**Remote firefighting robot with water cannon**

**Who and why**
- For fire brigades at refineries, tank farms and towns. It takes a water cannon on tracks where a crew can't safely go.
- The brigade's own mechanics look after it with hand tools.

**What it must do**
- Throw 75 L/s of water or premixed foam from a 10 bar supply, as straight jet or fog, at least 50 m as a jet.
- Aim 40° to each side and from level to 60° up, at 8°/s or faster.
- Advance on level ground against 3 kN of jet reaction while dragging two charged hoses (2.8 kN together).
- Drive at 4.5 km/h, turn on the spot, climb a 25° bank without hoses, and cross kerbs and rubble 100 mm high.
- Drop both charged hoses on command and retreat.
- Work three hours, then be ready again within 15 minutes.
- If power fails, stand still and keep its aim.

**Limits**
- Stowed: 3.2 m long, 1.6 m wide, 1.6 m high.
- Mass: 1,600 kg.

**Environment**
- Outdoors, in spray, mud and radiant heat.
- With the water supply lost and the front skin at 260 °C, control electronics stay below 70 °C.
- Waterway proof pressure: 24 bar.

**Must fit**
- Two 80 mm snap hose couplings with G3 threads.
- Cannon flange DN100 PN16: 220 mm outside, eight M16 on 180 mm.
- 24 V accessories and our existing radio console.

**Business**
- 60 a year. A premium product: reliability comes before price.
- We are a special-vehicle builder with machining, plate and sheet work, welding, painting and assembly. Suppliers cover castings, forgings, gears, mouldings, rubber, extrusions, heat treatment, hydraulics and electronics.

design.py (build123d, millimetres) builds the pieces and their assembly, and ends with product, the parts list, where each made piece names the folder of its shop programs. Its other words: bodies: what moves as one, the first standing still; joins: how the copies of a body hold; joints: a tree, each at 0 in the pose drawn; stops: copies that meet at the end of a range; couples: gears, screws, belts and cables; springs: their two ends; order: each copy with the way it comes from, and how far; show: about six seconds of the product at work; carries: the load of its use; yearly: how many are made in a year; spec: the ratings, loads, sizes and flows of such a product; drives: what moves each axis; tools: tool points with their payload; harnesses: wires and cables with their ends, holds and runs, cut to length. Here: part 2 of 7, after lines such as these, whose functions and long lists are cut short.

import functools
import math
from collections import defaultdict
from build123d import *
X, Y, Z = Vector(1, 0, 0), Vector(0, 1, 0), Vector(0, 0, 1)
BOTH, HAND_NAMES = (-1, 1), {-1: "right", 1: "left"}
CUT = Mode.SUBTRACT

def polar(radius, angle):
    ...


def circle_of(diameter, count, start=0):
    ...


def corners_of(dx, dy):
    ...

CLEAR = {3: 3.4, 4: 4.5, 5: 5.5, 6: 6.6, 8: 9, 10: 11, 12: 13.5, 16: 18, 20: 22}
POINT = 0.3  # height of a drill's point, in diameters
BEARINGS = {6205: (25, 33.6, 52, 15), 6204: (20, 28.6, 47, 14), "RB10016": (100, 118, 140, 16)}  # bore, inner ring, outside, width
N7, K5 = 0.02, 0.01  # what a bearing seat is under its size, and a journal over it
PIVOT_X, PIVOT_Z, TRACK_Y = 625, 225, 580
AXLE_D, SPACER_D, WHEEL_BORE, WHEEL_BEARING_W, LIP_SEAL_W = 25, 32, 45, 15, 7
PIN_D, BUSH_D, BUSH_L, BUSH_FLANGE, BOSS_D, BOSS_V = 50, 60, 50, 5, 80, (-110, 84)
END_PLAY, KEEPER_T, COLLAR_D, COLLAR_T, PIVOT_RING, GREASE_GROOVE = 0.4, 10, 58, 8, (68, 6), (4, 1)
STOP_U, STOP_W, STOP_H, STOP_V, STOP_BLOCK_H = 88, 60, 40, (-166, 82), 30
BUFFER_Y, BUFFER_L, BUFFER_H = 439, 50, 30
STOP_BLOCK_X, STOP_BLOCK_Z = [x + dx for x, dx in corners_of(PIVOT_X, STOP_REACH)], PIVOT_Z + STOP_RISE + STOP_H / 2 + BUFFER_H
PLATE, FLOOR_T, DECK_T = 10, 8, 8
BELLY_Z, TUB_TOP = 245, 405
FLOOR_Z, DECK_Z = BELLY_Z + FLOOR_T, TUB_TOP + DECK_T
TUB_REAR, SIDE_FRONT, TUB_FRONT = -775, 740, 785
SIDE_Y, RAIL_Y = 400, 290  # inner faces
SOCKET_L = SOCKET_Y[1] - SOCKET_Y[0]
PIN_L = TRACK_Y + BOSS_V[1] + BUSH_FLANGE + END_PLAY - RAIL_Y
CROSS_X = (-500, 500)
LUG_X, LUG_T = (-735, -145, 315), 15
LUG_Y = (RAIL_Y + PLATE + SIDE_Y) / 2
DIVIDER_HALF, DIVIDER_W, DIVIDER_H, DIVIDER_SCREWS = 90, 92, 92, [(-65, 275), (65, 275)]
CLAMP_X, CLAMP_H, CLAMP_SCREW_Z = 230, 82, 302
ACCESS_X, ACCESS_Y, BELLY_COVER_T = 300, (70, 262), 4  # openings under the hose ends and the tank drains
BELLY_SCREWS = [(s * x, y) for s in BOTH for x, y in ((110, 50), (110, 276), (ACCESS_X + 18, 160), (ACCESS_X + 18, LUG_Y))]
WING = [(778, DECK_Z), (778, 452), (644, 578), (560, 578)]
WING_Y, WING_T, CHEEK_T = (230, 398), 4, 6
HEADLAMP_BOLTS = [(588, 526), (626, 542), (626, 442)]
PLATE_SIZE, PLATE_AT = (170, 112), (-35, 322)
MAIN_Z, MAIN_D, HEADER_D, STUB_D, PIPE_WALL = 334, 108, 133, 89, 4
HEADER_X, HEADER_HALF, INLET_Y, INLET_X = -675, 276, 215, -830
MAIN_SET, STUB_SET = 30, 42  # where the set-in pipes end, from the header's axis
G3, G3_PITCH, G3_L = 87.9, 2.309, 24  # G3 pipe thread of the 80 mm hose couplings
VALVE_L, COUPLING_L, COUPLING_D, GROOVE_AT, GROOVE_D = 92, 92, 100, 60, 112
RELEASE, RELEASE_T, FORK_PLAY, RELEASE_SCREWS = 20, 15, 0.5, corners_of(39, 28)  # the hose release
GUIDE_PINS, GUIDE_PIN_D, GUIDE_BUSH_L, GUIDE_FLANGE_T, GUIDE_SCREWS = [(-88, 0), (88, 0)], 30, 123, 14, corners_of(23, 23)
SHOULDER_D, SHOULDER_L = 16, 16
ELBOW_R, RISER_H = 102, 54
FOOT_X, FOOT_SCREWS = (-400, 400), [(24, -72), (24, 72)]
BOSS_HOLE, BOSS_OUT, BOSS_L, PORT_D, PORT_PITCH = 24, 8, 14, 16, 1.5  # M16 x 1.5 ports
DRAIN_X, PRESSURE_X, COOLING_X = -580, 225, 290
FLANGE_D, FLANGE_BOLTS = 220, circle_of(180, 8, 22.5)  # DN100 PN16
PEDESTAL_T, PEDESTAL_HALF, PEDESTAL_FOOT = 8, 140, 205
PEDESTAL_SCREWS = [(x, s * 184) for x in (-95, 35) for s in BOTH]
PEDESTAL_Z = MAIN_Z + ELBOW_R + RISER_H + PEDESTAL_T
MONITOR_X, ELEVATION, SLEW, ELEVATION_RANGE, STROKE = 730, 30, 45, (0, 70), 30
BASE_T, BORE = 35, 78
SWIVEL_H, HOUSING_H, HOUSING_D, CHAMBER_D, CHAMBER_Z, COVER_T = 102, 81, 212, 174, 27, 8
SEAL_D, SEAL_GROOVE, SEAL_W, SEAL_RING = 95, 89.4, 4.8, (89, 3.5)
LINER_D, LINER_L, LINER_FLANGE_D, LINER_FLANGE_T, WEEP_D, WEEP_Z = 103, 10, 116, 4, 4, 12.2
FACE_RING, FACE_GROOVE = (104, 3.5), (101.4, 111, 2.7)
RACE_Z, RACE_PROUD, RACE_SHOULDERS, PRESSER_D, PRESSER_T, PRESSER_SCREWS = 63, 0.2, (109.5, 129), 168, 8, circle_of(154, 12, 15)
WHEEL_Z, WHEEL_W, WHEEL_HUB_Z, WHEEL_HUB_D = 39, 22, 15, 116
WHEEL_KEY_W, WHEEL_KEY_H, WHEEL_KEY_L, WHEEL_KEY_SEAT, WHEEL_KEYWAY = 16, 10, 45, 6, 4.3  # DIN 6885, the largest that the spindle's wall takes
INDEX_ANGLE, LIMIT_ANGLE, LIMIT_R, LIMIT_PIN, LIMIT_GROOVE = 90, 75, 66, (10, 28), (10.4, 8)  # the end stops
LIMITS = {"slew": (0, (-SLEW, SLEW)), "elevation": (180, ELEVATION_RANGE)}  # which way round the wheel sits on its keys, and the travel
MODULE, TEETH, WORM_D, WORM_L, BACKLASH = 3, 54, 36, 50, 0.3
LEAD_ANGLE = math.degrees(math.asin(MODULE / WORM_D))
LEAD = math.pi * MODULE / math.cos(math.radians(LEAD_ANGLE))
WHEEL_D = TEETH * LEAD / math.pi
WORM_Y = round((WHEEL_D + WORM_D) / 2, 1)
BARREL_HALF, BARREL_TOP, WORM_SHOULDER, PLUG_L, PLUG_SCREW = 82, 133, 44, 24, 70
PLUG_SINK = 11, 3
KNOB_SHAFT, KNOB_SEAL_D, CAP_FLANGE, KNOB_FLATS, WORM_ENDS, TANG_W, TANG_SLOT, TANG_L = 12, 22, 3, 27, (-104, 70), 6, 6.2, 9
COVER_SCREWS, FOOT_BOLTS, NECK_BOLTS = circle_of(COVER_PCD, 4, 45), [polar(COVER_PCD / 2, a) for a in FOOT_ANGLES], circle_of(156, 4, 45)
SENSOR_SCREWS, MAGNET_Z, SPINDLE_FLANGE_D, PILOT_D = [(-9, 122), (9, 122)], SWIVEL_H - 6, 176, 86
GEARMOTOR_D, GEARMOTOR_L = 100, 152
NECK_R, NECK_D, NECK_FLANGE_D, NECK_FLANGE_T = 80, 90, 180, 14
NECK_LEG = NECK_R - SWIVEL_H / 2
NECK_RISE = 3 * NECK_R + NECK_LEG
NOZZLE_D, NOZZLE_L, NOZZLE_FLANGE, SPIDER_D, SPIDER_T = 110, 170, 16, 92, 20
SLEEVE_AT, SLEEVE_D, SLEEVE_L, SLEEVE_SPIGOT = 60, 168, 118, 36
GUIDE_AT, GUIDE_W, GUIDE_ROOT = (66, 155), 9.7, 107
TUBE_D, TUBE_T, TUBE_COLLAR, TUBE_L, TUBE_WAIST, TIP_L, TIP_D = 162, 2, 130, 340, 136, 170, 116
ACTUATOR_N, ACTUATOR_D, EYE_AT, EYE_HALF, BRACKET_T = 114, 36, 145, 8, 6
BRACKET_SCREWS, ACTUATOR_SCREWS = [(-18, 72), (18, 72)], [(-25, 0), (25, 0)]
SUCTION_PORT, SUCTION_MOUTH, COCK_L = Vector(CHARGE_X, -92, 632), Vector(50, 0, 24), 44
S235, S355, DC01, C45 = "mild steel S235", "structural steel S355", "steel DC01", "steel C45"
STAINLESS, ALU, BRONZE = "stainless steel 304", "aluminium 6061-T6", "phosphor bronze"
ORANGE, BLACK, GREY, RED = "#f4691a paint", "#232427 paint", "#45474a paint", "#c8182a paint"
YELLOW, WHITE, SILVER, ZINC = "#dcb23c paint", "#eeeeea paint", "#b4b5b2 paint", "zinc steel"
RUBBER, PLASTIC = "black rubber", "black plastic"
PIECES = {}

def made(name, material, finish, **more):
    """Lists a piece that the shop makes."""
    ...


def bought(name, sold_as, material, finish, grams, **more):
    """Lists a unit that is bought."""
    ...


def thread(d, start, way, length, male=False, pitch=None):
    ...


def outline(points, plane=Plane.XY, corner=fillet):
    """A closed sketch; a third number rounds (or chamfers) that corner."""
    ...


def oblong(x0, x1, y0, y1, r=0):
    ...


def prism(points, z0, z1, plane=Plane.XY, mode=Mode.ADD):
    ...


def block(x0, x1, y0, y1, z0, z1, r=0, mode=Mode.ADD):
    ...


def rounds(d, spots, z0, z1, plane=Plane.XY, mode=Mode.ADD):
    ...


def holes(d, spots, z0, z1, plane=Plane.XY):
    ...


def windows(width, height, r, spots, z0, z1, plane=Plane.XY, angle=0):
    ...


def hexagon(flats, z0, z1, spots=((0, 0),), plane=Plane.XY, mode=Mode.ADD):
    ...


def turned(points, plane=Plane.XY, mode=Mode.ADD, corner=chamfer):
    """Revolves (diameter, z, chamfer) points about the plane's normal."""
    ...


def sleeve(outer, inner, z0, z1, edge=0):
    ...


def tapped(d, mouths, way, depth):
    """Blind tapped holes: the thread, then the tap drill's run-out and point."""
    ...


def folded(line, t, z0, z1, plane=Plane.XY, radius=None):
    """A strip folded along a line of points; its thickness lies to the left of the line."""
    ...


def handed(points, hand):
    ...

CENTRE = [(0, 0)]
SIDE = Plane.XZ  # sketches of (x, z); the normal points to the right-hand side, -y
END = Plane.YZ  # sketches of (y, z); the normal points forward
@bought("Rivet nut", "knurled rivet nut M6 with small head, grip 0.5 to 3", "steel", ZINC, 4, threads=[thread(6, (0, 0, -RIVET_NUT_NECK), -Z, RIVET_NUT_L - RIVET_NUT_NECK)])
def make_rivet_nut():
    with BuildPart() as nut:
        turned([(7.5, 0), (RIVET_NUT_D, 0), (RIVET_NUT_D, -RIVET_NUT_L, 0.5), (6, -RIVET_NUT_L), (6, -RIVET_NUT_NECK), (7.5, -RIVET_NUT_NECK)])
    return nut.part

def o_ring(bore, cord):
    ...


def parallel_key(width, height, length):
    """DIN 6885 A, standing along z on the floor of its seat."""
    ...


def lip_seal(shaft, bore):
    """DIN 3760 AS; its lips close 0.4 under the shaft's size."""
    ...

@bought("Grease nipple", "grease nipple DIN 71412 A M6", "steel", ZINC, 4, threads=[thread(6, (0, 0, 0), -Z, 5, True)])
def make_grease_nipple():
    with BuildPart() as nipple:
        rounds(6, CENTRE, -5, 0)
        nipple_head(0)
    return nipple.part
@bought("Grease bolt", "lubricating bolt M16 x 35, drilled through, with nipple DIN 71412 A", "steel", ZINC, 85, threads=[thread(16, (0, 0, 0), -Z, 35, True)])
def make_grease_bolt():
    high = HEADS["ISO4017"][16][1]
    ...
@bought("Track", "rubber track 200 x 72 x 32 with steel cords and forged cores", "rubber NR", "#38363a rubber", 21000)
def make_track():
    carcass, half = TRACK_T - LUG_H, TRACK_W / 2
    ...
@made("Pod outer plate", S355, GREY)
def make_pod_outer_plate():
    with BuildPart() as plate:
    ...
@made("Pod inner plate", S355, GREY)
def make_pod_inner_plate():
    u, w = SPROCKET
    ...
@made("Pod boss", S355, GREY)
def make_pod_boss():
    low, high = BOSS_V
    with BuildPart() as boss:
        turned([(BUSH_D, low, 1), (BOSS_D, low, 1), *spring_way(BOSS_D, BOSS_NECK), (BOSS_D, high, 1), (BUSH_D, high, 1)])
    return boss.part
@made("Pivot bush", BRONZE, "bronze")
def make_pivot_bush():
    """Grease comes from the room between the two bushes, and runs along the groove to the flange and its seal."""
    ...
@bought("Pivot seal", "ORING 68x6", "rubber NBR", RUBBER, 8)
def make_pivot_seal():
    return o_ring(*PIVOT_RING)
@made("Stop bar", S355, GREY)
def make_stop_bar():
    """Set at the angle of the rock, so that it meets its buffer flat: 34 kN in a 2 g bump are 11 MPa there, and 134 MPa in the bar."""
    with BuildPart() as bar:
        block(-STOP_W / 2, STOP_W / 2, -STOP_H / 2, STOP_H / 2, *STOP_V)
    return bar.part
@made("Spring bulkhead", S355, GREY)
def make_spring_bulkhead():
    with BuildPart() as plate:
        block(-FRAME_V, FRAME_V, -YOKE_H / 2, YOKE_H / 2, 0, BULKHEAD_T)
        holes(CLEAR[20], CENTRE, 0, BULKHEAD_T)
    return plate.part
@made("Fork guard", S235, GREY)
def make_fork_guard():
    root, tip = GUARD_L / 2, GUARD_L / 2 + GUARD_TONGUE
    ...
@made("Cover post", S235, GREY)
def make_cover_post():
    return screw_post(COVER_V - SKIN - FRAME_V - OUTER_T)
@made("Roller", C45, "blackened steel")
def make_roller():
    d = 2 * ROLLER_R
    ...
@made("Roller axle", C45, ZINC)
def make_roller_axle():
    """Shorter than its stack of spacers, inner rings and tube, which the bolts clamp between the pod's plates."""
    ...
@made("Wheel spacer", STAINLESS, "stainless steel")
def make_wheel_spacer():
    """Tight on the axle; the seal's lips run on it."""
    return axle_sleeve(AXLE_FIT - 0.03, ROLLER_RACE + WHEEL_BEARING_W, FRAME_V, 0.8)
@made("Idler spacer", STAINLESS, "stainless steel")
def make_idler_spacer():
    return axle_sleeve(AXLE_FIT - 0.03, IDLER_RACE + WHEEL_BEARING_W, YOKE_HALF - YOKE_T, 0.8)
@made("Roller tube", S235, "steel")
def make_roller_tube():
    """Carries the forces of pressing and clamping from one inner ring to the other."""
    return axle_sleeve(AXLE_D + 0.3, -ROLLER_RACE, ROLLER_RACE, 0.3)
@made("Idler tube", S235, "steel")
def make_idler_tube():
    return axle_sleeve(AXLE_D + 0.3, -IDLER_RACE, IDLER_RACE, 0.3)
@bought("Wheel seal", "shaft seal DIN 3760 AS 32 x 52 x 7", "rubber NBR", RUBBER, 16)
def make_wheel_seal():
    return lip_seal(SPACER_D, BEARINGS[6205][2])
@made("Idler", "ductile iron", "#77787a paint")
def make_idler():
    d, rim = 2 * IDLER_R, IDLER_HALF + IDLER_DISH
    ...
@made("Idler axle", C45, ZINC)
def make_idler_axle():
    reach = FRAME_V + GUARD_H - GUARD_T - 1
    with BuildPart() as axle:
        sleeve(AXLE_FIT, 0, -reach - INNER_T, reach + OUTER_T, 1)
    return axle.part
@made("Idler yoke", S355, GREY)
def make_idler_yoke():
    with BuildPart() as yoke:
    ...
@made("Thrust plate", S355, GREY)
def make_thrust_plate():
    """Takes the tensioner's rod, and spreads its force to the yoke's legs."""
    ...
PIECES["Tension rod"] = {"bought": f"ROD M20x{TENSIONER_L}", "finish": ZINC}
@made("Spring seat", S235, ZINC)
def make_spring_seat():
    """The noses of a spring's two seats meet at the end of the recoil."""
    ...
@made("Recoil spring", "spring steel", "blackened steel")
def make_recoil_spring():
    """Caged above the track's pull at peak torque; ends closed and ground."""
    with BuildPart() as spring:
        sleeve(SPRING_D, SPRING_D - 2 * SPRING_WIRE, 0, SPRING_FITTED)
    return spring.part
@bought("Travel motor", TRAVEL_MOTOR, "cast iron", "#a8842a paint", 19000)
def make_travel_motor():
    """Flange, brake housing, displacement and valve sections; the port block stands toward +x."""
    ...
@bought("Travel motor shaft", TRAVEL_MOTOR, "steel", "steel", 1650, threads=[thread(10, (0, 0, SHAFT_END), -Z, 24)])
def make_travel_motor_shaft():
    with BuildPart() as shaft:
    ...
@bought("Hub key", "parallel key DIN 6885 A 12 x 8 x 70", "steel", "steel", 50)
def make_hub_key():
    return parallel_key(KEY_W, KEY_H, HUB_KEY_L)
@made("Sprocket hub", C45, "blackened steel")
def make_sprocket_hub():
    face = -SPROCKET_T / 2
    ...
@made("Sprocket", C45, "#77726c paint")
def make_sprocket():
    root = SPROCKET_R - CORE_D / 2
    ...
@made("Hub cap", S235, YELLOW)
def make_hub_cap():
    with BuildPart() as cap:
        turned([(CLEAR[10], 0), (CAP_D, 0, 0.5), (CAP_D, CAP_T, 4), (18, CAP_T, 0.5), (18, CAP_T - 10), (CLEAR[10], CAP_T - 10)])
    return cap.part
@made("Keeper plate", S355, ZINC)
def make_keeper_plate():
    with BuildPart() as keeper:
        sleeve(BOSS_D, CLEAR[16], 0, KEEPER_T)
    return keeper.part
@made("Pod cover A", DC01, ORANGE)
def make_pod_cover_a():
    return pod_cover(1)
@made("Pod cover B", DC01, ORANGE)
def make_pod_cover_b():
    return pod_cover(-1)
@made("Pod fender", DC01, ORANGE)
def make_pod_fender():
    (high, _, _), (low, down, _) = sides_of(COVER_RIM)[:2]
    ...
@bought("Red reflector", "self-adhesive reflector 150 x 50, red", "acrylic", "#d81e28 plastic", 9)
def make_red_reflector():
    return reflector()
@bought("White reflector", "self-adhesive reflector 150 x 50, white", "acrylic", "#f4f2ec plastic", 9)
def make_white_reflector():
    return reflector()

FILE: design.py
# ---------------------------------------------------------------- chassis


def chassis_plate(front):
    """A plate along the chassis, with a lobe round each pivot socket."""
    lobes = [(s * PIVOT_X + dx, z, r) for s in BOTH for dx, z, r in ((-84, BELLY_Z, 0), (-48, PIVOT_Z - 62, 40), (48, PIVOT_Z - 62, 40), (84, BELLY_Z, 0))]
    prism([(TUB_REAR, BELLY_Z), *lobes, (front, BELLY_Z), (front, TUB_TOP), (TUB_REAR, TUB_TOP)], -PLATE / 2, PLATE / 2, SIDE)
    holes(BOSS_D + 0.4, [(s * PIVOT_X, PIVOT_Z) for s in BOTH], -PLATE, PLATE, SIDE)


@made("Chassis side", S355, BLACK)
def make_chassis_side():
    with BuildPart() as side:
        chassis_plate(SIDE_FRONT)
    return side.part


@made("Chassis rail", S355, BLACK)
def make_chassis_rail():
    with BuildPart() as rail:
        chassis_plate(TUB_FRONT)
        windows(170, 64, 20, [(0, 322)], -PLATE, PLATE, SIDE)  # hose way to the flow divider
        holes(CLEAR[8], DIVIDER_SCREWS + [(s * CLAMP_X, CLAMP_SCREW_Z) for s in BOTH], -PLATE, PLATE, SIDE)
    return rail.part


@made("Belly plate", S355, BLACK)
def make_belly_plate():
    with BuildPart() as floor:
        block(TUB_REAR, TUB_FRONT, -RAIL_Y, RAIL_Y, 0, FLOOR_T)
        windows(110, 150, 10, corners_of(PIVOT_X, RAIL_Y), 0, FLOOR_T)  # room for the pivot keepers
        holes(70, [(DRAIN_X, 0)], 0, FLOOR_T)
        windows(2 * ACCESS_X, ACCESS_Y[1] - ACCESS_Y[0], 30, [(0, s * sum(ACCESS_Y) / 2) for s in BOTH], 0, FLOOR_T)
        holes(8, [(x, s * y) for x, y in BELLY_SCREWS for s in BOTH if y < RAIL_Y], 0, FLOOR_T)
        holes(8, [(x + a, b) for x in FOOT_X for a, b in FOOT_SCREWS], 0, FLOOR_T)
    return floor.part


@made("Channel floor", S355, BLACK)
def make_channel_floor():
    half = SIDE_Y - LUG_Y
    with BuildPart() as floor:
        block(ACCESS_X, CROSS_X[1], -half, half, 0, FLOOR_T)
        holes(8, [(BELLY_SCREWS[-1][0], 0)], 0, FLOOR_T)
    return floor.part


@made("Belly cover", S235, BLACK)
def make_belly_cover():
    """Taken off, it bares one side's flow divider, hose clamps, hose ends and tank drain."""
    with BuildPart() as cover:
        block(-ACCESS_X - 36, ACCESS_X + 36, ACCESS_Y[0] - 38, SIDE_Y + PLATE / 2, -BELLY_COVER_T, 0, 15)
        holes(CLEAR[8] + 1, BELLY_SCREWS, -BELLY_COVER_T, 0)
    return cover.part


def cross_plate(half, bottom, pipes):
    """A plate across the chassis, notched from above for (y, diameter) pipes."""
    prism(oblong(-half, half, bottom, TUB_TOP), -PLATE / 2, PLATE / 2, END)
    for y, d in pipes:
        windows(200 + d + 8, d + 8, d, [(y, MAIN_Z + 100)], -PLATE, PLATE, END, 90)


@made("Rear plate", S355, BLACK)
def make_rear_plate():
    with BuildPart() as plate:
        cross_plate(RAIL_Y + PLATE, BELLY_Z, [(s * INLET_Y, STUB_D) for s in BOTH])
        for d, spots in ((8, RELEASE_SCREWS), (CLEAR[16], GUIDE_PINS)):
            holes(d, [(y, MAIN_Z + z) for y, z in spots], -PLATE, PLATE, END)
    return plate.part


@made("Front plate", S355, BLACK)
def make_front_plate():
    with BuildPart() as plate:
        cross_plate(RAIL_Y + PLATE, BELLY_Z, [])
    return plate.part


@made("Cross member", S355, BLACK)
def make_cross_member():
    with BuildPart() as plate:
        cross_plate(RAIL_Y, BELLY_Z + FLOOR_T, [(0, MAIN_D)])
    return plate.part


COLLAR_SEAT = [(COLLAR_D + 0.5, SOCKET_L, 0.5), (COLLAR_D + 0.5, SOCKET_L - COLLAR_T)]


@made("Pivot socket", S355, BLACK)
def make_pivot_socket():
    with BuildPart() as socket:
        turned([(PIN_D, 0, 1), (BOSS_D, 0, 1), (BOSS_D, SOCKET_L, 1), *COLLAR_SEAT, (PIN_D, SOCKET_L - COLLAR_T, 1)])
    return socket.part


JOURNAL, JOURNAL_FROM, GREASE_WAY = PIN_D - 0.07, SOCKET_L + 3, (8, 5)  # 50 f7 with its chrome


def pivot_pin(stock=0):
    """Slips into its socket; the inner keeper draws its collar home, which sets the pod's end play."""
    seat, collar = SOCKET_L - COLLAR_T, SOCKET_L - 0.5
    shank, running = JOURNAL, JOURNAL + 2 * stock
    turned([(0, 0.5), (shank, 0.5, 1.5), (shank, seat, 0.8), (COLLAR_D, seat, 0.5), (COLLAR_D, collar), (running, collar), (running, PIN_L, 1.5 + stock), (0, PIN_L)])
    turned(oblong(PIN_D - 1, PIN_D + 2, collar, JOURNAL_FROM), mode=CUT)  # run-out for the grinding wheel
    tapped(16, [(0, 0, 0.5)], Z, 30)
    tapped(16, [(0, 0, PIN_L)], -Z, 30)


@made("Pivot pin", "alloy steel 42CrMo4", "chrome")
def make_pivot_pin():
    middle = TRACK_Y + sum(BOSS_V) / 2 - RAIL_Y
    along, across = GREASE_WAY
    with BuildPart() as pin:
        pivot_pin()
        turned([(0, PIN_L), (along, PIN_L), (along, middle - across), (0, middle - across - POINT * along)], mode=CUT)
        holes(across, [(0, middle)], 0, PIN_D, END)
    return pin.part


@made("Deck lug", S355, BLACK)
def make_deck_lug():
    half = SIDE_Y - LUG_Y
    with BuildPart() as lug:
        block(-20, 20, -half, half, -LUG_T, 0)
        holes(12, CENTRE, -LUG_T, 0)
    return lug.part


@made("Pedestal pad", S355, BLACK)
def make_pedestal_pad():
    """Takes the jet's moment from the pedestal's bolts into rail and front plate."""
    with BuildPart() as pad:
        block(-115, TUB_FRONT - MONITOR_X, PEDESTAL_HALF + 10, RAIL_Y, -LUG_T / 2, LUG_T / 2)
        holes(12, [p for p in PEDESTAL_SCREWS if p[1] > 0], -LUG_T, LUG_T)
    return pad.part


@made("Stop block", S355, BLACK)
def make_stop_block():
    out = BUFFER_Y - SIDE_Y - PLATE
    with BuildPart() as stop:
        block(-STOP_W / 2, STOP_W / 2, 0, out + BUFFER_L / 2, 0, STOP_BLOCK_H)
        holes(CLEAR[10], [(0, out)], 0, STOP_BLOCK_H)
    return stop.part


@made("Stop gusset", S355, BLACK)
def make_stop_gusset():
    """Two stand on each stop block, and lead its moment up the chassis side to a tie: 34 kN on the block
    are 200 MPa at its weld, and 290 at the worst corner of a tie."""
    out, high = BUFFER_Y - SIDE_Y - PLATE + BUFFER_L / 2 - 4, round(TUB_TOP - STOP_BLOCK_Z - STOP_BLOCK_H) - 2
    with BuildPart() as gusset:
        prism([(0, 0), (out, 0), (out, 12), (14, high), (0, high)], -PLATE / 2, PLATE / 2, END)
    return gusset.part


@made("Channel tie", S355, BLACK)
def make_channel_tie():
    """Ties the chassis side to the rail at a stop block, over and under the hoses."""
    half = SIDE_Y - LUG_Y
    with BuildPart() as plate:
        block(-STOP_W / 2, STOP_W / 2, -half, half, -PLATE / 2, PLATE / 2)
    return plate.part


def edge_guard(length):
    """Half-round bar on a plate's edge, so that the travel hoses meet no corner there."""
    with BuildPart() as guard:
        rounds(PLATE, CENTRE, -length / 2, length / 2)
        block(-PLATE, 0, -PLATE, PLATE, -length / 2, length / 2, mode=CUT)
    return guard.part


@made("Tie guard", S235, BLACK)
def make_tie_guard():
    return edge_guard(SIDE_Y - RAIL_Y - PLATE - 10)


@made("Side guard", S235, BLACK)
def make_side_guard():
    return edge_guard(TUB_TOP - BELLY_Z - 10)


@bought("Rubber buffer", "polyurethane rubber buffer 60 x 50 x 30, 95 Shore A, 35 kN, on a steel plate with M10 socket", "TPU", RUBBER, 190, threads=[thread(10, (0, 0, 0), -Z, 12)])
def make_rubber_buffer():
    with BuildPart() as buffer:
        block(-STOP_W / 2, STOP_W / 2, -BUFFER_L / 2, BUFFER_L / 2, -BUFFER_H, 0, 3)
        holes(10, CENTRE, -12, 0)
    return buffer.part


@made("Tow eye", S355, BLACK)
def make_tow_eye():
    """Its eye hangs low, so that a rope passes under the hose release."""
    with BuildPart() as eye:
        prism([(0, -94, 30), (76, -94, 34), (76, -30, 30), (0, 50)], -LUG_T / 2, LUG_T / 2, SIDE)
        holes(30, [(42, -60)], -LUG_T, LUG_T, SIDE)
    return eye.part


@made("Rating plate", "aluminium 5052-H32", "aluminium")
def make_rating_plate():
    with BuildPart() as plate:
        with BuildSketch():
            RectangleRounded(*PLATE_SIZE, 4)
        extrude(amount=1)
    return plate.part


@made("Bumper wing", S235, BLACK)
def make_bumper_wing():
    half = (WING_Y[1] - WING_Y[0]) / 2
    low, high = (Vector(x, 0, z) for x, z in WING[1:3])
    with BuildPart() as wing:
        folded(WING, WING_T, -half, half, SIDE)
        windows(124, 110, 12, CENTRE, -2 * WING_T, 2 * WING_T, Plane((low + high) / 2, Y, Y.cross(high - low)))  # for the headlamp
    return wing.part


@made("Bumper cheek", S235, BLACK)
def make_bumper_cheek():
    with BuildPart() as cheek:
        prism([WING[0], (*WING[1], 8), (*WING[2], 8), WING[3], (WING[3][0], DECK_Z)], -CHEEK_T / 2, CHEEK_T / 2, SIDE)
        holes(CLEAR[8], HEADLAMP_BOLTS, -CHEEK_T, CHEEK_T, SIDE)
    return cheek.part


@made("Pedestal", S235, BLACK)
def make_pedestal():
    foot = DECK_Z + PEDESTAL_T - PEDESTAL_Z
    half = [(PEDESTAL_FOOT, foot), (PEDESTAL_HALF, foot), (PEDESTAL_HALF, 0)]
    with BuildPart() as pedestal:
        folded(half + handed(half, -1)[::-1], PEDESTAL_T, -115, 115, END, radius=10)
        holes(SEAL_D + 5, CENTRE, -PEDESTAL_T, 0)
        holes(CLEAR[16], FLANGE_BOLTS, -PEDESTAL_T, 0)
        holes(CLEAR[12], PEDESTAL_SCREWS, foot - PEDESTAL_T, foot)
    return pedestal.part


# ---------------------------------------------------------------- waterway


def pipe(d, start, end, plane=Plane.XY, wall=PIPE_WALL):
    rounds(d, CENTRE, start, end, plane)
    holes(d - 2 * wall, CENTRE, start, end, plane)


@made("Header", STAINLESS, "stainless steel")
def make_header():
    with BuildPart() as header:
        pipe(HEADER_D, -HEADER_HALF, HEADER_HALF, SIDE)
        holes(MAIN_D + 0.4, CENTRE, 0, HEADER_D, END)
        holes(STUB_D + 0.4, [(s * INLET_Y, 0) for s in BOTH], -HEADER_D, 0, END)
    return header.part


@made("Header cap", STAINLESS, "stainless steel")
def make_header_cap():
    with BuildPart() as cap:
        rounds(HEADER_D, CENTRE, 0, PLATE)
    return cap.part


MAIN_PORTS = [(DRAIN_X, -1), (PRESSURE_X, 1), (COOLING_X, 1)]


@made("Water main", STAINLESS, "stainless steel")
def make_water_main():
    with BuildPart() as main:
        pipe(MAIN_D, HEADER_X + MAIN_SET, MONITOR_X - ELBOW_R, END)
        for x, way in MAIN_PORTS:
            holes(BOSS_HOLE, [(x, 0)], 0, way * MAIN_D)
    return main.part


STUB_L = HEADER_X - STUB_SET - INLET_X


@made("Inlet stub", STAINLESS, "stainless steel", threads=[thread(G3, (0, 0, STUB_L), -Z, G3_L, True, G3_PITCH)])
def make_inlet_stub():
    relief = STUB_L - G3_L
    with BuildPart() as stub:
        turned([(76, 0), (STUB_D, 0), (STUB_D, relief - 5), (84, relief - 5), (84, relief), (G3, relief), (G3, STUB_L, 2), (76, STUB_L)])
    return stub.part


@made("Port boss", STAINLESS, "stainless steel")
def make_port_boss():
    with BuildPart() as boss:
        sleeve(BOSS_HOLE - 0.2, PORT_D, -BOSS_L, 0)
    return boss.part


@made("Pipe foot", STAINLESS, "stainless steel")
def make_pipe_foot():
    high = MAIN_Z - BELLY_Z - FLOOR_T
    with BuildPart() as foot:
        folded([(-4, high - 15), (-4, 0), (40, 0)], 4, -90, 90, SIDE, 5)
        holes(MAIN_D + 0.4, [(0, high)], -4, 0, END)
        holes(CLEAR[8], FOOT_SCREWS, 0, 4)
    return foot.part


def weld_elbow(d, bore, radius):
    """A quarter turn from +x to +z."""
    with BuildPart() as elbow:
        with BuildSketch(END):
            Circle(d / 2)
            Circle(bore / 2, mode=CUT)
        revolve(axis=Axis((0, 0, radius), -Y), revolution_arc=90)
    return elbow.part


@bought("Riser elbow", "butt-weld elbow DN100 108 x 4, 90 degrees, short radius", STAINLESS, "stainless steel", 1650)
def make_riser_elbow():
    return weld_elbow(MAIN_D, MAIN_D - 2 * PIPE_WALL, ELBOW_R)


@made("Riser flange", STAINLESS, "stainless steel")
def make_riser_flange():
    bore = MAIN_D - 2 * PIPE_WALL
    with BuildPart() as flange:
        turned([(bore, -RISER_H), (MAIN_D, -RISER_H), (MAIN_D, 12 - RISER_H), (132, -22), (FLANGE_D, -22, 1), (FLANGE_D, 0, 1), (SEAL_D + 2, 0), (SEAL_D, -3), (SEAL_D, -22), (bore, -34)])
        holes(16, FLANGE_BOLTS, -22, 0)
    return flange.part


@bought("Check valve", "in-line check valve G3 PN25, dual flap, with face gasket", "brass", "brass", 3200, threads=[thread(G3, (0, 0, 0), Z, G3_L, False, G3_PITCH), thread(G3, (0, 0, VALVE_L), Z, G3_L, True, G3_PITCH)])
def make_check_valve():
    with BuildPart() as valve:
        turned([(G3, 0), (104, 0), (104, 26), (122, 34), (122, 74), (104, 82), (104, VALVE_L), (G3, VALVE_L), (G3, VALVE_L + G3_L), (76, VALVE_L + G3_L), (76, G3_L), (G3, G3_L)])
        block(-2, 2, -40, 40, 40, 78)  # the flaps, folded open
        for z in (42, 62):
            turned(oblong(118, 124, z, z + 4), mode=CUT)
    return valve.part


COUPLING = "snap fire hose coupling 80 with G3 socket, gasket and sprung release sleeve"
COUPLING_X = INLET_X + G3_L - VALVE_L
RELEASE_PLANE = Plane((TUB_REAR - PLATE, 0, MAIN_Z), -Y, -X)
RELEASE_REACH = TUB_REAR - PLATE - COUPLING_X + GROOVE_AT
YOKE_SCREWS = [(y + a, b) for y, _ in GUIDE_PINS for a, b in GUIDE_SCREWS]


@bought("Hose coupling", COUPLING, "aluminium", "aluminium", 800, threads=[thread(G3, (0, 0, 0), Z, G3_L, False, G3_PITCH)])
def make_hose_coupling():
    with BuildPart() as coupling:
        turned([(G3, 0), (108, 0, 2), (108, 49.9 - RELEASE), (COUPLING_D, 49.9 - RELEASE), (COUPLING_D, COUPLING_L, 1), (84, COUPLING_L, 3), (84, 44), (76, 44), (76, G3_L), (G3, G3_L)])
        for s in BOTH:
            block(-5, 5, s * 49, s * 62, 4, 26, 2)
    return coupling.part


@bought("Release sleeve", COUPLING, "aluminium", "aluminium", 380)
def make_release_sleeve():
    with BuildPart() as ring:
        sleeve(126, COUPLING_D + 0.2, 50, 88, 1.5)
        turned(oblong(GROOVE_D, 130, GROOVE_AT - FORK_PLAY, GROOVE_AT + RELEASE_T + FORK_PLAY), mode=CUT)
        turned(oblong(122, 130, 81, 83), mode=CUT)
    return ring.part

@made("Release yoke", S355, BLACK)
def make_release_yoke():
    """Seen from behind: a fork in the groove of each sleeve, a guide beside each fork, and the actuator's rod in the middle."""
    r = GROOVE_D / 2 + FORK_PLAY
    half = [(INLET_Y - r - 34, -40, 15), (INLET_Y - r - 12, -20, 10), (INLET_Y + r + 18, -20, 5), (INLET_Y + r + 18, r + 26, 70), (INLET_Y - r, r + 26, 60), (70, 52, 60)]
    with BuildPart() as yoke:
        prism(half + handed(half, -1)[::-1], 0, RELEASE_T)
        windows(200 + 2 * r, 2 * r, r, [(s * INLET_Y, -100) for s in BOTH], 0, RELEASE_T, angle=90)
        holes(CLEAR[SHOULDER_D], CENTRE, 0, RELEASE_T)
        holes(GUIDE_PIN_D + 2, GUIDE_PINS, 0, RELEASE_T)
        holes(CLEAR[8], YOKE_SCREWS, 0, RELEASE_T)
    return yoke.part


@made("Guide pin", STAINLESS, "stainless steel")
def make_guide_pin():
    """One sleeve alone puts 301 Nm on the yoke: 62 MPa in each of the two pins, and 0.8 kN of friction.."""
    with BuildPart() as pin:
        turned([(0, 0), (44, 0, 0.5), (44, 14, 1), (GUIDE_PIN_D, 14, 1.5), (GUIDE_PIN_D, RELEASE_REACH - 1, 1.5), (0, RELEASE_REACH - 1)])
        tapped(16, [(0, 0, 0)], Z, 30)
    return pin.part


GUIDE_THREADS = [thread(8, (*p, 0), -Z, GUIDE_FLANGE_T) for p in GUIDE_SCREWS]


@bought("Guide bush", "long flanged plain linear bush 30 x 45 x 123 with dry-running liners and wipers", "aluminium", "black anodised aluminium", 380, threads=GUIDE_THREADS)
def make_guide_bush():
    with BuildPart() as bush:
        sleeve(45, 0, -GUIDE_BUSH_L, 0, 1)
        block(-32, 32, -32, 32, -GUIDE_FLANGE_T, 0, 8)
        turned([(0, 0), (GUIDE_PIN_D + 0.1, 0), (GUIDE_PIN_D + 0.1, 1 - GUIDE_BUSH_L), (GUIDE_PIN_D + 2, -GUIDE_BUSH_L), (0, -GUIDE_BUSH_L)], mode=CUT)
        threaded(GUIDE_THREADS)
    return bush.part


SHOULDER_THREADS = [thread(12, (0, 0, -SHOULDER_L), -Z, 18, True)]


@bought("Shoulder screw", "shoulder screw ISO 7379 16 x 16, M12", STAINLESS, "stainless steel", 75, threads=SHOULDER_THREADS)
def make_shoulder_screw():
    """The yoke floats on it by 1 mm sideways, and tilts on a soft washer, so the actuator's rod only pulls and pushes."""
    with BuildPart() as screw:
        turned([(0, -SHOULDER_L), (SHOULDER_D, -SHOULDER_L), (SHOULDER_D, 0), (24, 0), (24, 11, 1), (0, 11)])
        hexagon(8, 5, 11, mode=CUT)
        threaded(SHOULDER_THREADS)
    return screw.part


@bought("Cushion washer", "fabric-reinforced NBR washer 16 x 24 x 1.2", "rubber NBR", RUBBER, 1)
def make_cushion_washer():
    with BuildPart() as washer:
        sleeve(24, SHOULDER_D, 0, 1.2)
    return washer.part


# At 10 bar and full hose drag the catches hold 13.9 kN; at a friction of 0.2 the two sleeves need 2.8 kN.
RELEASE_ACTUATOR = "linear actuator 24 V 48 W, 4000 N, 20 stroke, 3 mm/s, IP67, with end switches and base flange"
RELEASE_SOCKET, RELEASE_ROD_D, RELEASE_GEARS = Vector(-38, 63, 32), 25, 55
RELEASE_THREADS = [thread(12, (0, 0, RELEASE_REACH), -Z, 24)]


@bought("Release actuator", RELEASE_ACTUATOR, "aluminium", "black anodised aluminium", 2600)
def make_release_actuator():
    with BuildPart() as body:
        block(-49, 49, -40, 40, 0, 10, 8)
        block(-31, 31, -31, 94, 10, RELEASE_GEARS, 16)
        for d, y in ((52, 0), (58, RELEASE_SOCKET.Y)):  # screw tube and motor
            turned([(0, RELEASE_GEARS), (d, RELEASE_GEARS), (d, 145, 3), (0, 145)], Plane((0, y, 0)))
        socket(RELEASE_SOCKET, -X, (16, 20), Z)
        holes(RELEASE_ROD_D + 0.1, CENTRE, RELEASE_GEARS - 0.1, 145)
        holes(CLEAR[8], RELEASE_SCREWS, 0, 10)
    return body.part


@bought("Release rod", RELEASE_ACTUATOR, STAINLESS, "chrome", 330, threads=RELEASE_THREADS)
def make_release_rod():
    with BuildPart() as rod:
        sleeve(RELEASE_ROD_D, 0, RELEASE_GEARS + RELEASE, RELEASE_REACH, 0.5)
        threaded(RELEASE_THREADS)
    return rod.part


PORT_THREAD = [thread(PORT_D, (0, 0, 0), -Z, 11, True, PORT_PITCH)]


def port_nose(bore=0):
    """The M16 x 1.5 nose and hexagon of a unit that screws into a port boss."""
    rounds(PORT_D, CENTRE, -11, 0)
    hexagon(22, 0, 9)
    if bore:
        holes(bore, CENTRE, -11, 9)


def socket(mouth, out, size=(22, 24), row=X):
    """The shroud of a unit's own connector."""
    prism(oblong(-size[0] / 2, size[0] / 2, -size[1] / 2, size[1] / 2, 4), -16, 0, Plane(mouth, row, out))


@bought("Drain cock", "ball valve M16 x 1.5 PN25, shut", "brass", "brass", 130, threads=PORT_THREAD)
def make_drain_cock():
    with BuildPart() as cock:
        port_nose(9)
        turned([(0, 9), (24, 9), (24, 34, 2), (14, 34), (14, COCK_L), (0, COCK_L)])
        block(11, 20, -3, 3, 12, 40, 1)
    return cock.part


@bought("Pressure sensor", "pressure transmitter 0-2.5 MPa, 24 V, 4-20 mA", STAINLESS, "stainless steel", 90, threads=PORT_THREAD)
def make_pressure_sensor():
    with BuildPart() as sensor:
        port_nose()
        rounds(21, CENTRE, 9, 50)
        socket((0, 0, 64), Z, (16, 20))
    return sensor.part


@bought("Cooling valve", "solenoid valve 24 V 10 W PN25 with strainer and four outlets", "brass", "brass", 520, threads=PORT_THREAD)
def make_cooling_valve():
    with BuildPart() as valve:
        port_nose(9)
        rounds(20, CENTRE, 9, 40)
        block(-16, 16, -24, 24, 40, 70, 4)
        rounds(32, CENTRE, 70, 108)
        socket((0, 0, 122), Z, (16, 20))
    return valve.part


@bought("Fuel cock", "ball valve M16 x 1.5 for diesel, with hose tail, open", "brass", "brass", 120, threads=PORT_THREAD)
def make_fuel_cock():
    shut = make_drain_cock()
    with BuildPart() as cock:
        add(shut)
        holes(8, CENTRE, 9, COCK_L)
    return cock.part


@bought("Spray head", "fan spray nozzle with tee body and M6 foot", STAINLESS, "chrome", 95, threads=[thread(6, (0, 0, 0), -Z, 14, True)])
def make_spray_head():
    with BuildPart() as head:
        rounds(6, CENTRE, -14, 0)
        block(-14, 14, -11, 11, 0, 26, 3)
        turned([(0, 26), (16, 26), (16, 50, 3), (3, 50), (3, 44), (0, 44)])
    return head.part


# ---------------------------------------------------------------- monitor

RACE_D, *_, RACE_W = BEARINGS["RB10016"]
JOURNAL_D, *_, WORM_BEARING_W = BEARINGS[6204]
RACE_SEAT, WORM_BORE = (BEARINGS[number][2] - N7 for number in ("RB10016", 6204))
RACE_TOP, GALLERY_D = RACE_Z + RACE_W, WHEEL_HUB_D + 0.5
SEALED_BEARINGS = {  # as sold, and the grams of inner and outer ring
    "RB10016": ("crossed roller bearing RB10016UUC1, 100 x 140 x 16, sealed, clearance C1 for two tight rings, 48.6 kN and 2.9 kNm static", 370, 460),
    6205: ("ball bearing 6205-2RS C3, 25 x 52 x 15", 45, 83),
    6204: ("ball bearing 6204-2RS C4, 20 x 47 x 14", 36, 70),
}


def face_groove(plane):
    """The O-ring groove in a face whose normal points out of the metal."""
    turned(oblong(*FACE_GROOVE[:2], -FACE_GROOVE[2], 1), plane, CUT)


def seal_groove(root, middle):
    turned(oblong(root, root + 8, middle - SEAL_W / 2, middle + SEAL_W / 2), mode=CUT)


@bought("Swivel seal", "ORING 89x3.5", "rubber EPDM", RUBBER, 3)
def make_swivel_seal():
    return o_ring(*SEAL_RING)


@bought("Face seal", "ORING 104x3.5", "rubber EPDM", RUBBER, 4)
def make_face_seal():
    return o_ring(*FACE_RING)


BASE_SEAL_Z, SPINDLE_SEAL_Z, WEATHER_SEAL_Z, NOZZLE_SEAL_Z, BASE_SINK = -18, 5.5, HOUSING_H + 3.5, 146, 17


@made("Monitor base", ALU, RED)
def make_monitor_base():
    with BuildPart() as base:
        turned([(BORE + 6, -25), (SEAL_D - 0.2, -25, 1), (SEAL_D - 0.2, 0), (FLANGE_D, 0, 1), (FLANGE_D, BASE_T, 1), (BORE, BASE_T), (BORE, -15)])
        seal_groove(SEAL_GROOVE, BASE_SEAL_Z)
        face_groove(Plane.XY.offset(BASE_T))
        holes(CLEAR[16], FLANGE_BOLTS, 0, BASE_T)
        holes(26, FLANGE_BOLTS, BASE_T - BASE_SINK, BASE_T)
        tapped(8, [(*p, BASE_T) for p in FOOT_BOLTS], -Z, 24)
    return base.part


KNEE_R = 12
PLUG_SPOTS = [s * PLUG_SCREW for s in BOTH]


def limit_groove(joint):
    """The wheel's limit pin runs in it, and meets its ends at the ends of that joint's travel."""
    turn, (low, high) = LIMITS[joint]
    play = math.degrees((LIMIT_GROOVE[0] - LIMIT_PIN[0]) / 2 / LIMIT_R)
    with BuildSketch() as groove:
        with BuildLine(mode=Mode.PRIVATE):
            arc = CenterArc((0, 0), LIMIT_R, (INDEX_ANGLE + LIMIT_ANGLE + turn + low + play) % 360, high - low - 2 * play)
        SlotArc(arc, LIMIT_GROOVE[0])
    return groove.sketch


@made("Swivel housing", ALU, RED)
def make_swivel_housing():
    grooves = [Pos(0, 0, CHAMBER_Z) * limit_groove(joint) for joint in LIMITS]
    with BuildPart() as housing:
        rounds(HOUSING_D, CENTRE, 0, HOUSING_H)
        block(-BARREL_HALF, BARREL_HALF, 0, BARREL_TOP, 0, HOUSING_H, 3)
        fillet(housing.edges().filter_by(Axis.Z).filter_by_position(Axis.Y, 40, 110), KNEE_R)
        turned([(0, 0), (LINER_D, 0), (LINER_D, LINER_L), (GALLERY_D, LINER_L), (GALLERY_D, CHAMBER_Z, 0.5), (CHAMBER_D, CHAMBER_Z), (CHAMBER_D, HOUSING_H), (0, HOUSING_H)], mode=CUT)
        for groove in grooves:
            extrude(groove, LIMIT_GROOVE[1], dir=-Z, mode=CUT)
        holes(LINER_FLANGE_D + 0.4, CENTRE, 0, LINER_FLANGE_T)
        holes(WEEP_D, [(0, WEEP_Z)], 0, HOUSING_D, SIDE)  # what passes the water seal leaves here, short of the greased gap round the wheel's hub
        holes(WORM_BORE, [(WORM_Y, WHEEL_Z)], -BARREL_HALF, BARREL_HALF, END)
        holes(CLEAR[8], FOOT_BOLTS, 0, HOUSING_H)
        holes(CLEAR[6], [(x, WORM_Y) for x in PLUG_SPOTS], WHEEL_Z, HOUSING_H)
        holes(PLUG_SINK[0], [(x, WORM_Y) for x in PLUG_SPOTS], HOUSING_H - PLUG_SINK[1], HOUSING_H)
        holes(CLEAR[6], [(x, WHEEL_Z) for x in PLUG_SPOTS], -BARREL_TOP, -WORM_Y, SIDE)
        tapped(8, [(*p, HOUSING_H) for p in COVER_SCREWS], -Z, 20)
        tapped(4, [(*p, HOUSING_H) for p in SENSOR_SCREWS], -Z, 11)
        tapped(10, NECK_BOLTS, Z, 20)
        holes(6, [(0, WHEEL_Z)], -BARREL_TOP, -WORM_Y, SIDE)
    return housing.part


@made("Seal sleeve", STAINLESS, "stainless steel")
def make_seal_sleeve():
    """The spindle's seal turns in its bore and the face seal lies on its flange, so the housing stays dry."""
    tight = LINER_D + 0.08
    with BuildPart() as liner:
        turned([(SEAL_D, 0, 0.3), (LINER_FLANGE_D, 0, 0.3), (LINER_FLANGE_D, LINER_FLANGE_T, 0.3), (tight, LINER_FLANGE_T), (tight, LINER_L, 0.5), (SEAL_D, LINER_L, 1)])
    return liner.part


@made("Swivel cover", ALU, RED)
def make_swivel_cover():
    """Carries the bearing, whose split outer ring stands proud of its seat even at its least width."""
    low, top = RACE_Z + RACE_PROUD, HOUSING_H + COVER_T
    bore, shoulder = RACE_SHOULDERS[0] + 0.5, RACE_SHOULDERS[1]
    with BuildPart() as cover:
        turned([(RACE_SEAT, low, 0.5), (CHAMBER_D - 0.06, low, 1), (CHAMBER_D - 0.06, HOUSING_H), (HOUSING_D, HOUSING_H), (HOUSING_D, top, 1),
                (bore, top, 1), (bore, RACE_TOP + 1), (shoulder, RACE_TOP + 1), (shoulder, RACE_TOP), (RACE_SEAT, RACE_TOP)])
        holes(CLEAR[8], COVER_SCREWS + FOOT_BOLTS, HOUSING_H, top)
        tapped(6, [(*p, low) for p in PRESSER_SCREWS], Z, 14)
    return cover.part


@made("Presser ring", C45, "blackened steel")
def make_presser_ring():
    """Twelve M6 draw it on the bearing's split outer ring, until its rim lands on the cover."""
    with BuildPart() as ring:
        sleeve(PRESSER_D, RACE_SHOULDERS[1], -PRESSER_T, 0, 0.5)
        holes(CLEAR[6], PRESSER_SCREWS, -PRESSER_T, 0)
    return ring.part


SPINDLE_FLANGE_Z = SWIVEL_H - 12


@made("Swivel spindle", STAINLESS, "stainless steel")
def make_swivel_spindle():
    nose, shoulder = LINER_L + 0.5, RACE_SHOULDERS[0]
    with BuildPart() as spindle:
        turned([(BORE, 0.5), (SEAL_D - 0.3, 0.5, 0.5), (SEAL_D - 0.3, nose), (RACE_D + K5, nose, 0.5), (RACE_D + K5, RACE_TOP), (shoulder, RACE_TOP), (shoulder, SPINDLE_FLANGE_Z), (SPINDLE_FLANGE_D, SPINDLE_FLANGE_Z, 0.5),
                (SPINDLE_FLANGE_D, SWIVEL_H, 0.5), (PILOT_D - 0.1, SWIVEL_H), (PILOT_D - 0.1, SWIVEL_H + 3, 0.5), (BORE, SWIVEL_H + 3)])
        seal_groove(SEAL_RING[0], SPINDLE_SEAL_Z)  # both turning seals are squeezed by 14%
        seal_groove(FACE_RING[0], WEATHER_SEAL_Z)
        turned(oblong(96.5, RACE_D + 2, WHEEL_HUB_Z - 2.05, WHEEL_HUB_Z), mode=CUT)
        for s in BOTH:
            windows(WHEEL_KEY_L, WHEEL_KEY_W, WHEEL_KEY_W, [(0, WHEEL_Z)], s * (RACE_D / 2 - WHEEL_KEY_SEAT), s * RACE_D, END, 90)
        holes(6, [(0, MAGNET_Z)], SPINDLE_FLANGE_D / 2 - 3, SPINDLE_FLANGE_D, END)
        holes(10, NECK_BOLTS, SPINDLE_FLANGE_Z, SWIVEL_H)
    return spindle.part


@bought("Retaining ring", "snap ring SW 100 for shafts, 2 thick", STAINLESS, "stainless steel", 25, flexible=True)
def make_retaining_ring():
    with BuildPart() as ring:
        sleeve(107, 96.5, -2, 0)
        block(0, RACE_D, -6, 6, -2, 0, mode=CUT)
    return ring.part


@bought("Wheel key", "parallel key DIN 6885 A 16 x 10 x 45", STAINLESS, "stainless steel", 52)
def make_wheel_key():
    """Two of them, counted as one and a half, bear on the bronze with 26 MPa at 260 Nm."""
    return parallel_key(WHEEL_KEY_W, WHEEL_KEY_H, WHEEL_KEY_L)


PIECES["Limit pin"] = {"bought": f"ISO2338 {LIMIT_PIN[0]}x{LIMIT_PIN[1]}"}


@functools.cache
def make_limit_pin():
    """Stalls the drive with 3.9 kN, 60 MPa on the groove's end; the board then cuts the motor by its current."""
    with BuildPart() as pin:
        sleeve(LIMIT_PIN[0], 0, 0, LIMIT_PIN[1], 1)
    return pin.part


PIECES["Index magnet"] = {"bought": "MAGNET 6x3"}


@functools.cache
def make_index_magnet():
    with BuildPart() as magnet:
        sleeve(6, 0, 0, 3, 0.2)
    return magnet.part


def wheel_section(z):
    """The throated wheel's teeth at a height along its axis; toward the faces they rise round the worm."""
    pitch_r, pressure, hob_r = WHEEL_D / 2, math.radians(20), WORM_D / 2 + 1.25 * MODULE
    twist = math.degrees(z * math.tan(math.radians(LEAD_ANGLE)) / pitch_r)
    rise = hob_r - math.sqrt(hob_r**2 - z**2)
    root, tip = pitch_r + rise - 1.25 * MODULE, pitch_r + MODULE + rise / 2

    def flank(r, gap, side):
        at = math.acos(pitch_r * math.cos(pressure) / r)
        half = (LEAD / 2 + BACKLASH - 2 * rise * math.tan(pressure)) / WHEEL_D + math.tan(at) - at - math.tan(pressure) + pressure
        return polar(r, twist + (gap + 0.5) * 360 / TEETH + side * math.degrees(half))

    with BuildSketch(Plane.XY.offset(z)) as section:
        with BuildLine():
            for gap in range(TEETH):
                left, right = ([flank(r, gap, side) for r in (root, (root + tip) / 2, tip)] for side in BOTH)
                ThreePointArc(*left[::-1])
                Line(left[0], right[0])
                ThreePointArc(*right)
                Line(right[2], flank(tip, gap + 1, -1))
        make_face()
    return section.sketch


# Worm and wheel come from a gear cutter as a lapped pair. They touch along a line: 250 MPa at 200 Nm, where the bronze bears 425.
@bought("Worm wheel", "throated worm wheel, module 3, 54 teeth, CuSn12Ni, hub 48 long, bore 100 P7 with two keyways", BRONZE, "bronze", 3080)
def make_worm_wheel():
    """It goes on at 100 C and shrinks tight, so that the keys have no play to beat out."""
    sections = [wheel_section(s * WHEEL_W / 2) for s in (-1, 0, 1)]
    with BuildPart() as wheel:
        loft(sections)
        turned([(0, WHEEL_HUB_Z - WHEEL_Z), (WHEEL_HUB_D, WHEEL_HUB_Z - WHEEL_Z, 0.5), (WHEEL_HUB_D, RACE_Z - WHEEL_Z, 2), (0, RACE_Z - WHEEL_Z)])
        holes(RACE_D - 0.03, CENTRE, -SWIVEL_H, SWIVEL_H)
        block(-RACE_D / 2 - WHEEL_KEYWAY, RACE_D / 2 + WHEEL_KEYWAY, -WHEEL_KEY_W / 2, WHEEL_KEY_W / 2, -SWIVEL_H, SWIVEL_H, mode=CUT)
        holes(LIMIT_PIN[0] - 0.02, [polar(LIMIT_R, LIMIT_ANGLE)], -WHEEL_W, WHEEL_W)
    return wheel.part


WORM_ROOT, WORM_TIP, WORM_NECK, KNOB_Z = WORM_D - 2.5 * MODULE, WORM_D + 2 * MODULE, 27, -96
WORM_FLAT = LEAD / 2 - 2.5 * MODULE * math.tan(math.radians(20))


def worm_blank():
    half, seat, journal = WORM_L / 2, WORM_SHOULDER + WORM_BEARING_W, JOURNAL_D + K5
    turned([(0, WORM_ENDS[0]), (KNOB_SHAFT - 0.04, WORM_ENDS[0], 0.5), (KNOB_SHAFT - 0.04, -seat), (journal, -seat, 0.5), (journal, -WORM_SHOULDER), (WORM_NECK, -WORM_SHOULDER), (WORM_NECK, -half), (WORM_TIP, -half),
            (WORM_TIP, half), (WORM_NECK, half), (WORM_NECK, WORM_SHOULDER), (journal, WORM_SHOULDER), (journal, WORM_ENDS[1], 0.5), (0, WORM_ENDS[1])])


@bought("Worm", "worm shaft, module 3, one start, 16MnCr5, case-hardened and ground", "steel", "steel", 700)
def make_worm():
    wide = WORM_FLAT / 2 + (WORM_TIP + 1 - WORM_ROOT) / 2 * math.tan(math.radians(20))
    with BuildPart() as groove:
        section = outline([(WORM_ROOT / 2, -WORM_FLAT / 2), (WORM_TIP / 2 + 0.5, -wide), (WORM_TIP / 2 + 0.5, wide), (WORM_ROOT / 2, WORM_FLAT / 2)], SIDE)
        with BuildLine() as turn:
            Helix(LEAD, LEAD, WORM_D / 2)
        sweep(section, turn.wire(), is_frenet=True)
    with BuildPart() as worm:
        worm_blank()
        for k in range(-4, 4):
            add(Pos(0, 0, k * LEAD) * groove.part, mode=CUT)
        block(-TANG_SLOT / 2, TANG_SLOT / 2, -JOURNAL_D, JOURNAL_D, WORM_ENDS[1] - TANG_L, WORM_ENDS[1], mode=CUT)
    return worm.part


def plug_threads():
    """The two screws that hold a plug in the worm's bore."""
    return [(Vector(0, 0, PLUG_SCREW - BARREL_HALF) + way * WORM_BORE / 2, -way) for way in (X, Y)]


@made("Worm cap", ALU, RED)
def make_worm_cap():
    with BuildPart() as cap:
        seal_seat = [(KNOB_SEAL_D, CAP_FLANGE, 0.5), (KNOB_SEAL_D, CAP_FLANGE - LIP_SEAL_W), (KNOB_SHAFT + 1, CAP_FLANGE - LIP_SEAL_W)]
        turned([(38, -PLUG_L), (WORM_BORE - 0.05, -PLUG_L, 0.5), (WORM_BORE - 0.05, 0), (56, 0), (56, CAP_FLANGE, 0.5), *seal_seat, (KNOB_SHAFT + 1, 2 - PLUG_L), (38, 2 - PLUG_L)])
        for mouth, way in plug_threads():
            tapped(6, [mouth], way, 12)
    return cap.part


@bought("Worm seal", "shaft seal DIN 3760 AS 12 x 22 x 7", "rubber NBR", RUBBER, 4)
def make_worm_seal():
    return lip_seal(KNOB_SHAFT, KNOB_SEAL_D)


@made("Override hexagon", STAINLESS, "stainless steel")
def make_override_hexagon():
    """A spanner on it aims the monitor without power, with 6 Nm."""
    with BuildPart() as knob:
        hexagon(KNOB_FLATS, -10, 10)
        holes(KNOB_SHAFT, CENTRE, -10, 10)
        holes(6, CENTRE, 0, KNOB_FLATS, SIDE)
    return knob.part


PIECES["Set screw"] = {"bought": "ISO4026 M6x8"}


@functools.cache
def make_set_screw():
    with BuildPart() as screw:
        turned([(0, -8), (6, -8, 0.6), (6, 0), (0, 0)])
        hexagon(3, -3, 0, mode=CUT)
    return screw.part


# The encoder keeps its count without power, so the monitor is never homed; the index sensor checks it, and the limit pin backs it up.
GEARMOTOR = "DC motor 24 V 100 W with 36:1 planetary gearhead and multi-turn absolute SSI encoder, IP67"
GEARMOTOR_SOCKET = Vector(GEARMOTOR_D / 2 + 10, 0, 126)

@bought("Gearmotor", GEARMOTOR, "aluminium", WHITE, 2900, threads=[thread(6, mouth, way, 12) for mouth, way in plug_threads()])
def make_gearmotor():
    d, length = GEARMOTOR_D, GEARMOTOR_L
    with BuildPart() as motor:
        turned([(38, -PLUG_L), (WORM_BORE - 0.05, -PLUG_L, 0.5), (WORM_BORE - 0.05, 0), (58, 0), (58, 14), (d, 14, 4), (d, 92), (d - 6, 93), (d - 6, 106), (d, 107), (d, length, 6), (0, length), (0, 20), (16.1, 20), (16.1, -10), (21, -10), (21, 2 - PLUG_L), (38, 2 - PLUG_L)])
        socket(GEARMOTOR_SOCKET - X * 6, X, (26, 26), Z)
        rounds(17, CENTRE, -6, 0, Plane(GEARMOTOR_SOCKET, z_dir=X))
        for mouth, way in plug_threads():
            holes(6, CENTRE, 0, 12, Plane(mouth, z_dir=way))
    return motor.part


@bought("Gearmotor shaft", GEARMOTOR, "steel", "steel", 55)
def make_gearmotor_shaft():
    end = WORM_ENDS[1] - BARREL_HALF + 0.5
    with BuildPart() as shaft:
        rounds(16, CENTRE, end, 19.9)
        block(-7, 7, 0.02 - TANG_W / 2, TANG_W / 2 - 0.02, end - TANG_L, end)
    return shaft.part


NECK_FACES = [Plane((0, 0, 0), X, -Y), Plane((SWIVEL_H / 2, NECK_RISE, 0), Y, -X)]
SPOT_FACE_D, SPOT_FACES = 80, circle_of(214, 4, 45)


def neck_sweep(d, past=0):
    """A round section swept along the gooseneck: a quarter turn out and a half turn back."""
    with BuildPart() as swept:
        with BuildLine():
            leg = Line((0, -past), (0, NECK_LEG))
            out = JernArc(leg @ 1, leg % 1, NECK_R, -90)
            back = JernArc(out @ 1, out % 1, NECK_R, 180)
            Line(back @ 1, (SWIVEL_H / 2 - past, NECK_RISE))
        with BuildSketch(Plane((0, -past, 0), X, Y)):
            Circle(d / 2)
        sweep()
    return swept.part


def neck_flange(plane):
    turned([(0, 0), (NECK_FLANGE_D, 0), (NECK_FLANGE_D, -NECK_FLANGE_T - 1.5), (NECK_D + 12, -NECK_FLANGE_T - 8.5, 6), (NECK_D - 2, -NECK_LEG + 1), (0, -NECK_LEG + 1)], plane, corner=fillet)


@made("Gooseneck", "aluminium A356", RED)
def make_gooseneck():
    outside, waterway = neck_sweep(NECK_D), neck_sweep(BORE, 1)
    with BuildPart() as neck:
        add(outside)
        for plane in NECK_FACES:
            neck_flange(plane)
        add(waterway, mode=CUT)
        for plane in NECK_FACES:
            face_groove(plane)
            holes(PILOT_D, CENTRE, -4, 0, plane)
            holes(CLEAR[10], NECK_BOLTS, -NECK_FLANGE_T - 4, 0, plane)
            holes(SPOT_FACE_D, SPOT_FACES, -NECK_FLANGE_T - 6, -NECK_FLANGE_T, plane)
    return neck.part


@made("Nozzle body", ALU, "aluminium")
def make_nozzle_body():
    d = NOZZLE_D - 0.5
    with BuildPart() as body:
        turned([(SPIDER_D + 0.4, 0), (NECK_FLANGE_D, 0, 1), (NECK_FLANGE_D, NOZZLE_FLANGE, 1), (d, NOZZLE_FLANGE), (d, NOZZLE_L, 1), (BORE + 24, NOZZLE_L), (BORE, NOZZLE_L - 12), (BORE, SPIDER_T), (SPIDER_D + 0.4, SPIDER_T)])
        seal_groove(FACE_RING[0], NOZZLE_SEAL_Z)
        for z in GUIDE_AT:
            turned(oblong(GUIDE_ROOT, NOZZLE_D, z, z + GUIDE_W), mode=CUT)
        holes(10, NECK_BOLTS, 0, NOZZLE_FLANGE)
        holes(6, BRACKET_SCREWS, 0, NOZZLE_FLANGE)
    return body.part


@bought("Guide ring", "split guide ring of PTFE strip 9.5 x 1.5 for a 110 bore", "PTFE", "#6f5a3c plastic", 10, flexible=True)
def make_guide_ring():
    """The sleeve slides on two of these at a friction of 0.1."""
    with BuildPart() as ring:
        sleeve(NOZZLE_D - 0.1, GUIDE_ROOT, 0.1, GUIDE_W - 0.1)
        block(0, NOZZLE_D, -1.5, 1.5, 0, GUIDE_W, mode=CUT)
    return ring.part


def spider_windows():
    with BuildSketch() as gaps:
        Circle(BORE / 2)
        Circle(12, mode=CUT)
        with PolarLocations(BORE / 4 + 2, 3):
            Rectangle(BORE / 2, 8, mode=CUT)
        fillet(gaps.vertices(), 5.5)
    return gaps.sketch


@made("Spider", STAINLESS, "stainless steel")
def make_spider():
    """Holds the baffle against 3.7 kN of water."""
    gaps = spider_windows()
    with BuildPart() as star:
        sleeve(SPIDER_D, CLEAR[10], 0, SPIDER_T, 0.5)
        extrude(gaps, SPIDER_T, dir=Z, mode=CUT)
    return star.part


STEM_D, BAFFLE_AT, BAFFLE_D, BAFFLE_H = 20, 144.5, 90, 44  # a throat of 2420 mm2 passes 75 L/s at 6.8 bar, even with 15% contraction
STEM_L = BAFFLE_AT - SPIDER_T


@made("Baffle stem", STAINLESS, "stainless steel")
def make_baffle_stem():
    with BuildPart() as stem:
        sleeve(STEM_D, 0, 0, STEM_L, 0.5)
        tapped(10, [(0, 0, 0)], Z, 22)
        tapped(10, [(0, 0, STEM_L)], -Z, 22)
    return stem.part


@made("Baffle", ALU, "aluminium")
def make_baffle():
    with BuildPart() as baffle:
        turned([(CLEAR[10], 0), (STEM_D, 0), (BAFFLE_D, (BAFFLE_D - STEM_D) / 2), (BAFFLE_D, BAFFLE_H, 0.5), (CLEAR[10], BAFFLE_H)])
    return baffle.part


TUBE_SCREW_ANGLES = (270, 30, 150)
TUBE_SCREW_WAYS = [Vector(*polar(1, a)) for a in TUBE_SCREW_ANGLES]
TUBE_AT = SLEEVE_AT + SLEEVE_L
TUBE_SCREW_AT, TUBE_BORE = TUBE_AT + SLEEVE_SPIGOT / 2, TUBE_D - 2 * TUBE_T


@made("Spray sleeve", ALU, "black anodised aluminium")
def make_spray_sleeve():
    end = TUBE_AT + SLEEVE_SPIGOT
    with BuildPart() as collar:
        turned([(NOZZLE_D + 3, SLEEVE_AT), (SLEEVE_D, SLEEVE_AT, 5), (SLEEVE_D, TUBE_AT, 1), (TUBE_BORE - 0.3, TUBE_AT), (TUBE_BORE - 0.3, end, 1), (NOZZLE_D + 24, end), (NOZZLE_D, end - 12), (NOZZLE_D, SLEEVE_AT + 4)])
        for z in (28, 62, 100):
            turned(oblong(SLEEVE_D - 5, SLEEVE_D + 2, SLEEVE_AT + z, SLEEVE_AT + z + 6), mode=CUT)
        tapped(8, [(0, SLEEVE_D / 2, EYE_AT)], -Y, 16)
        for way in TUBE_SCREW_WAYS:
            tapped(8, [way * TUBE_BORE / 2 + Z * TUBE_SCREW_AT], -way, 16)
    return collar.part


AIR_WINDOW_ANGLES = (20, 140, 260)
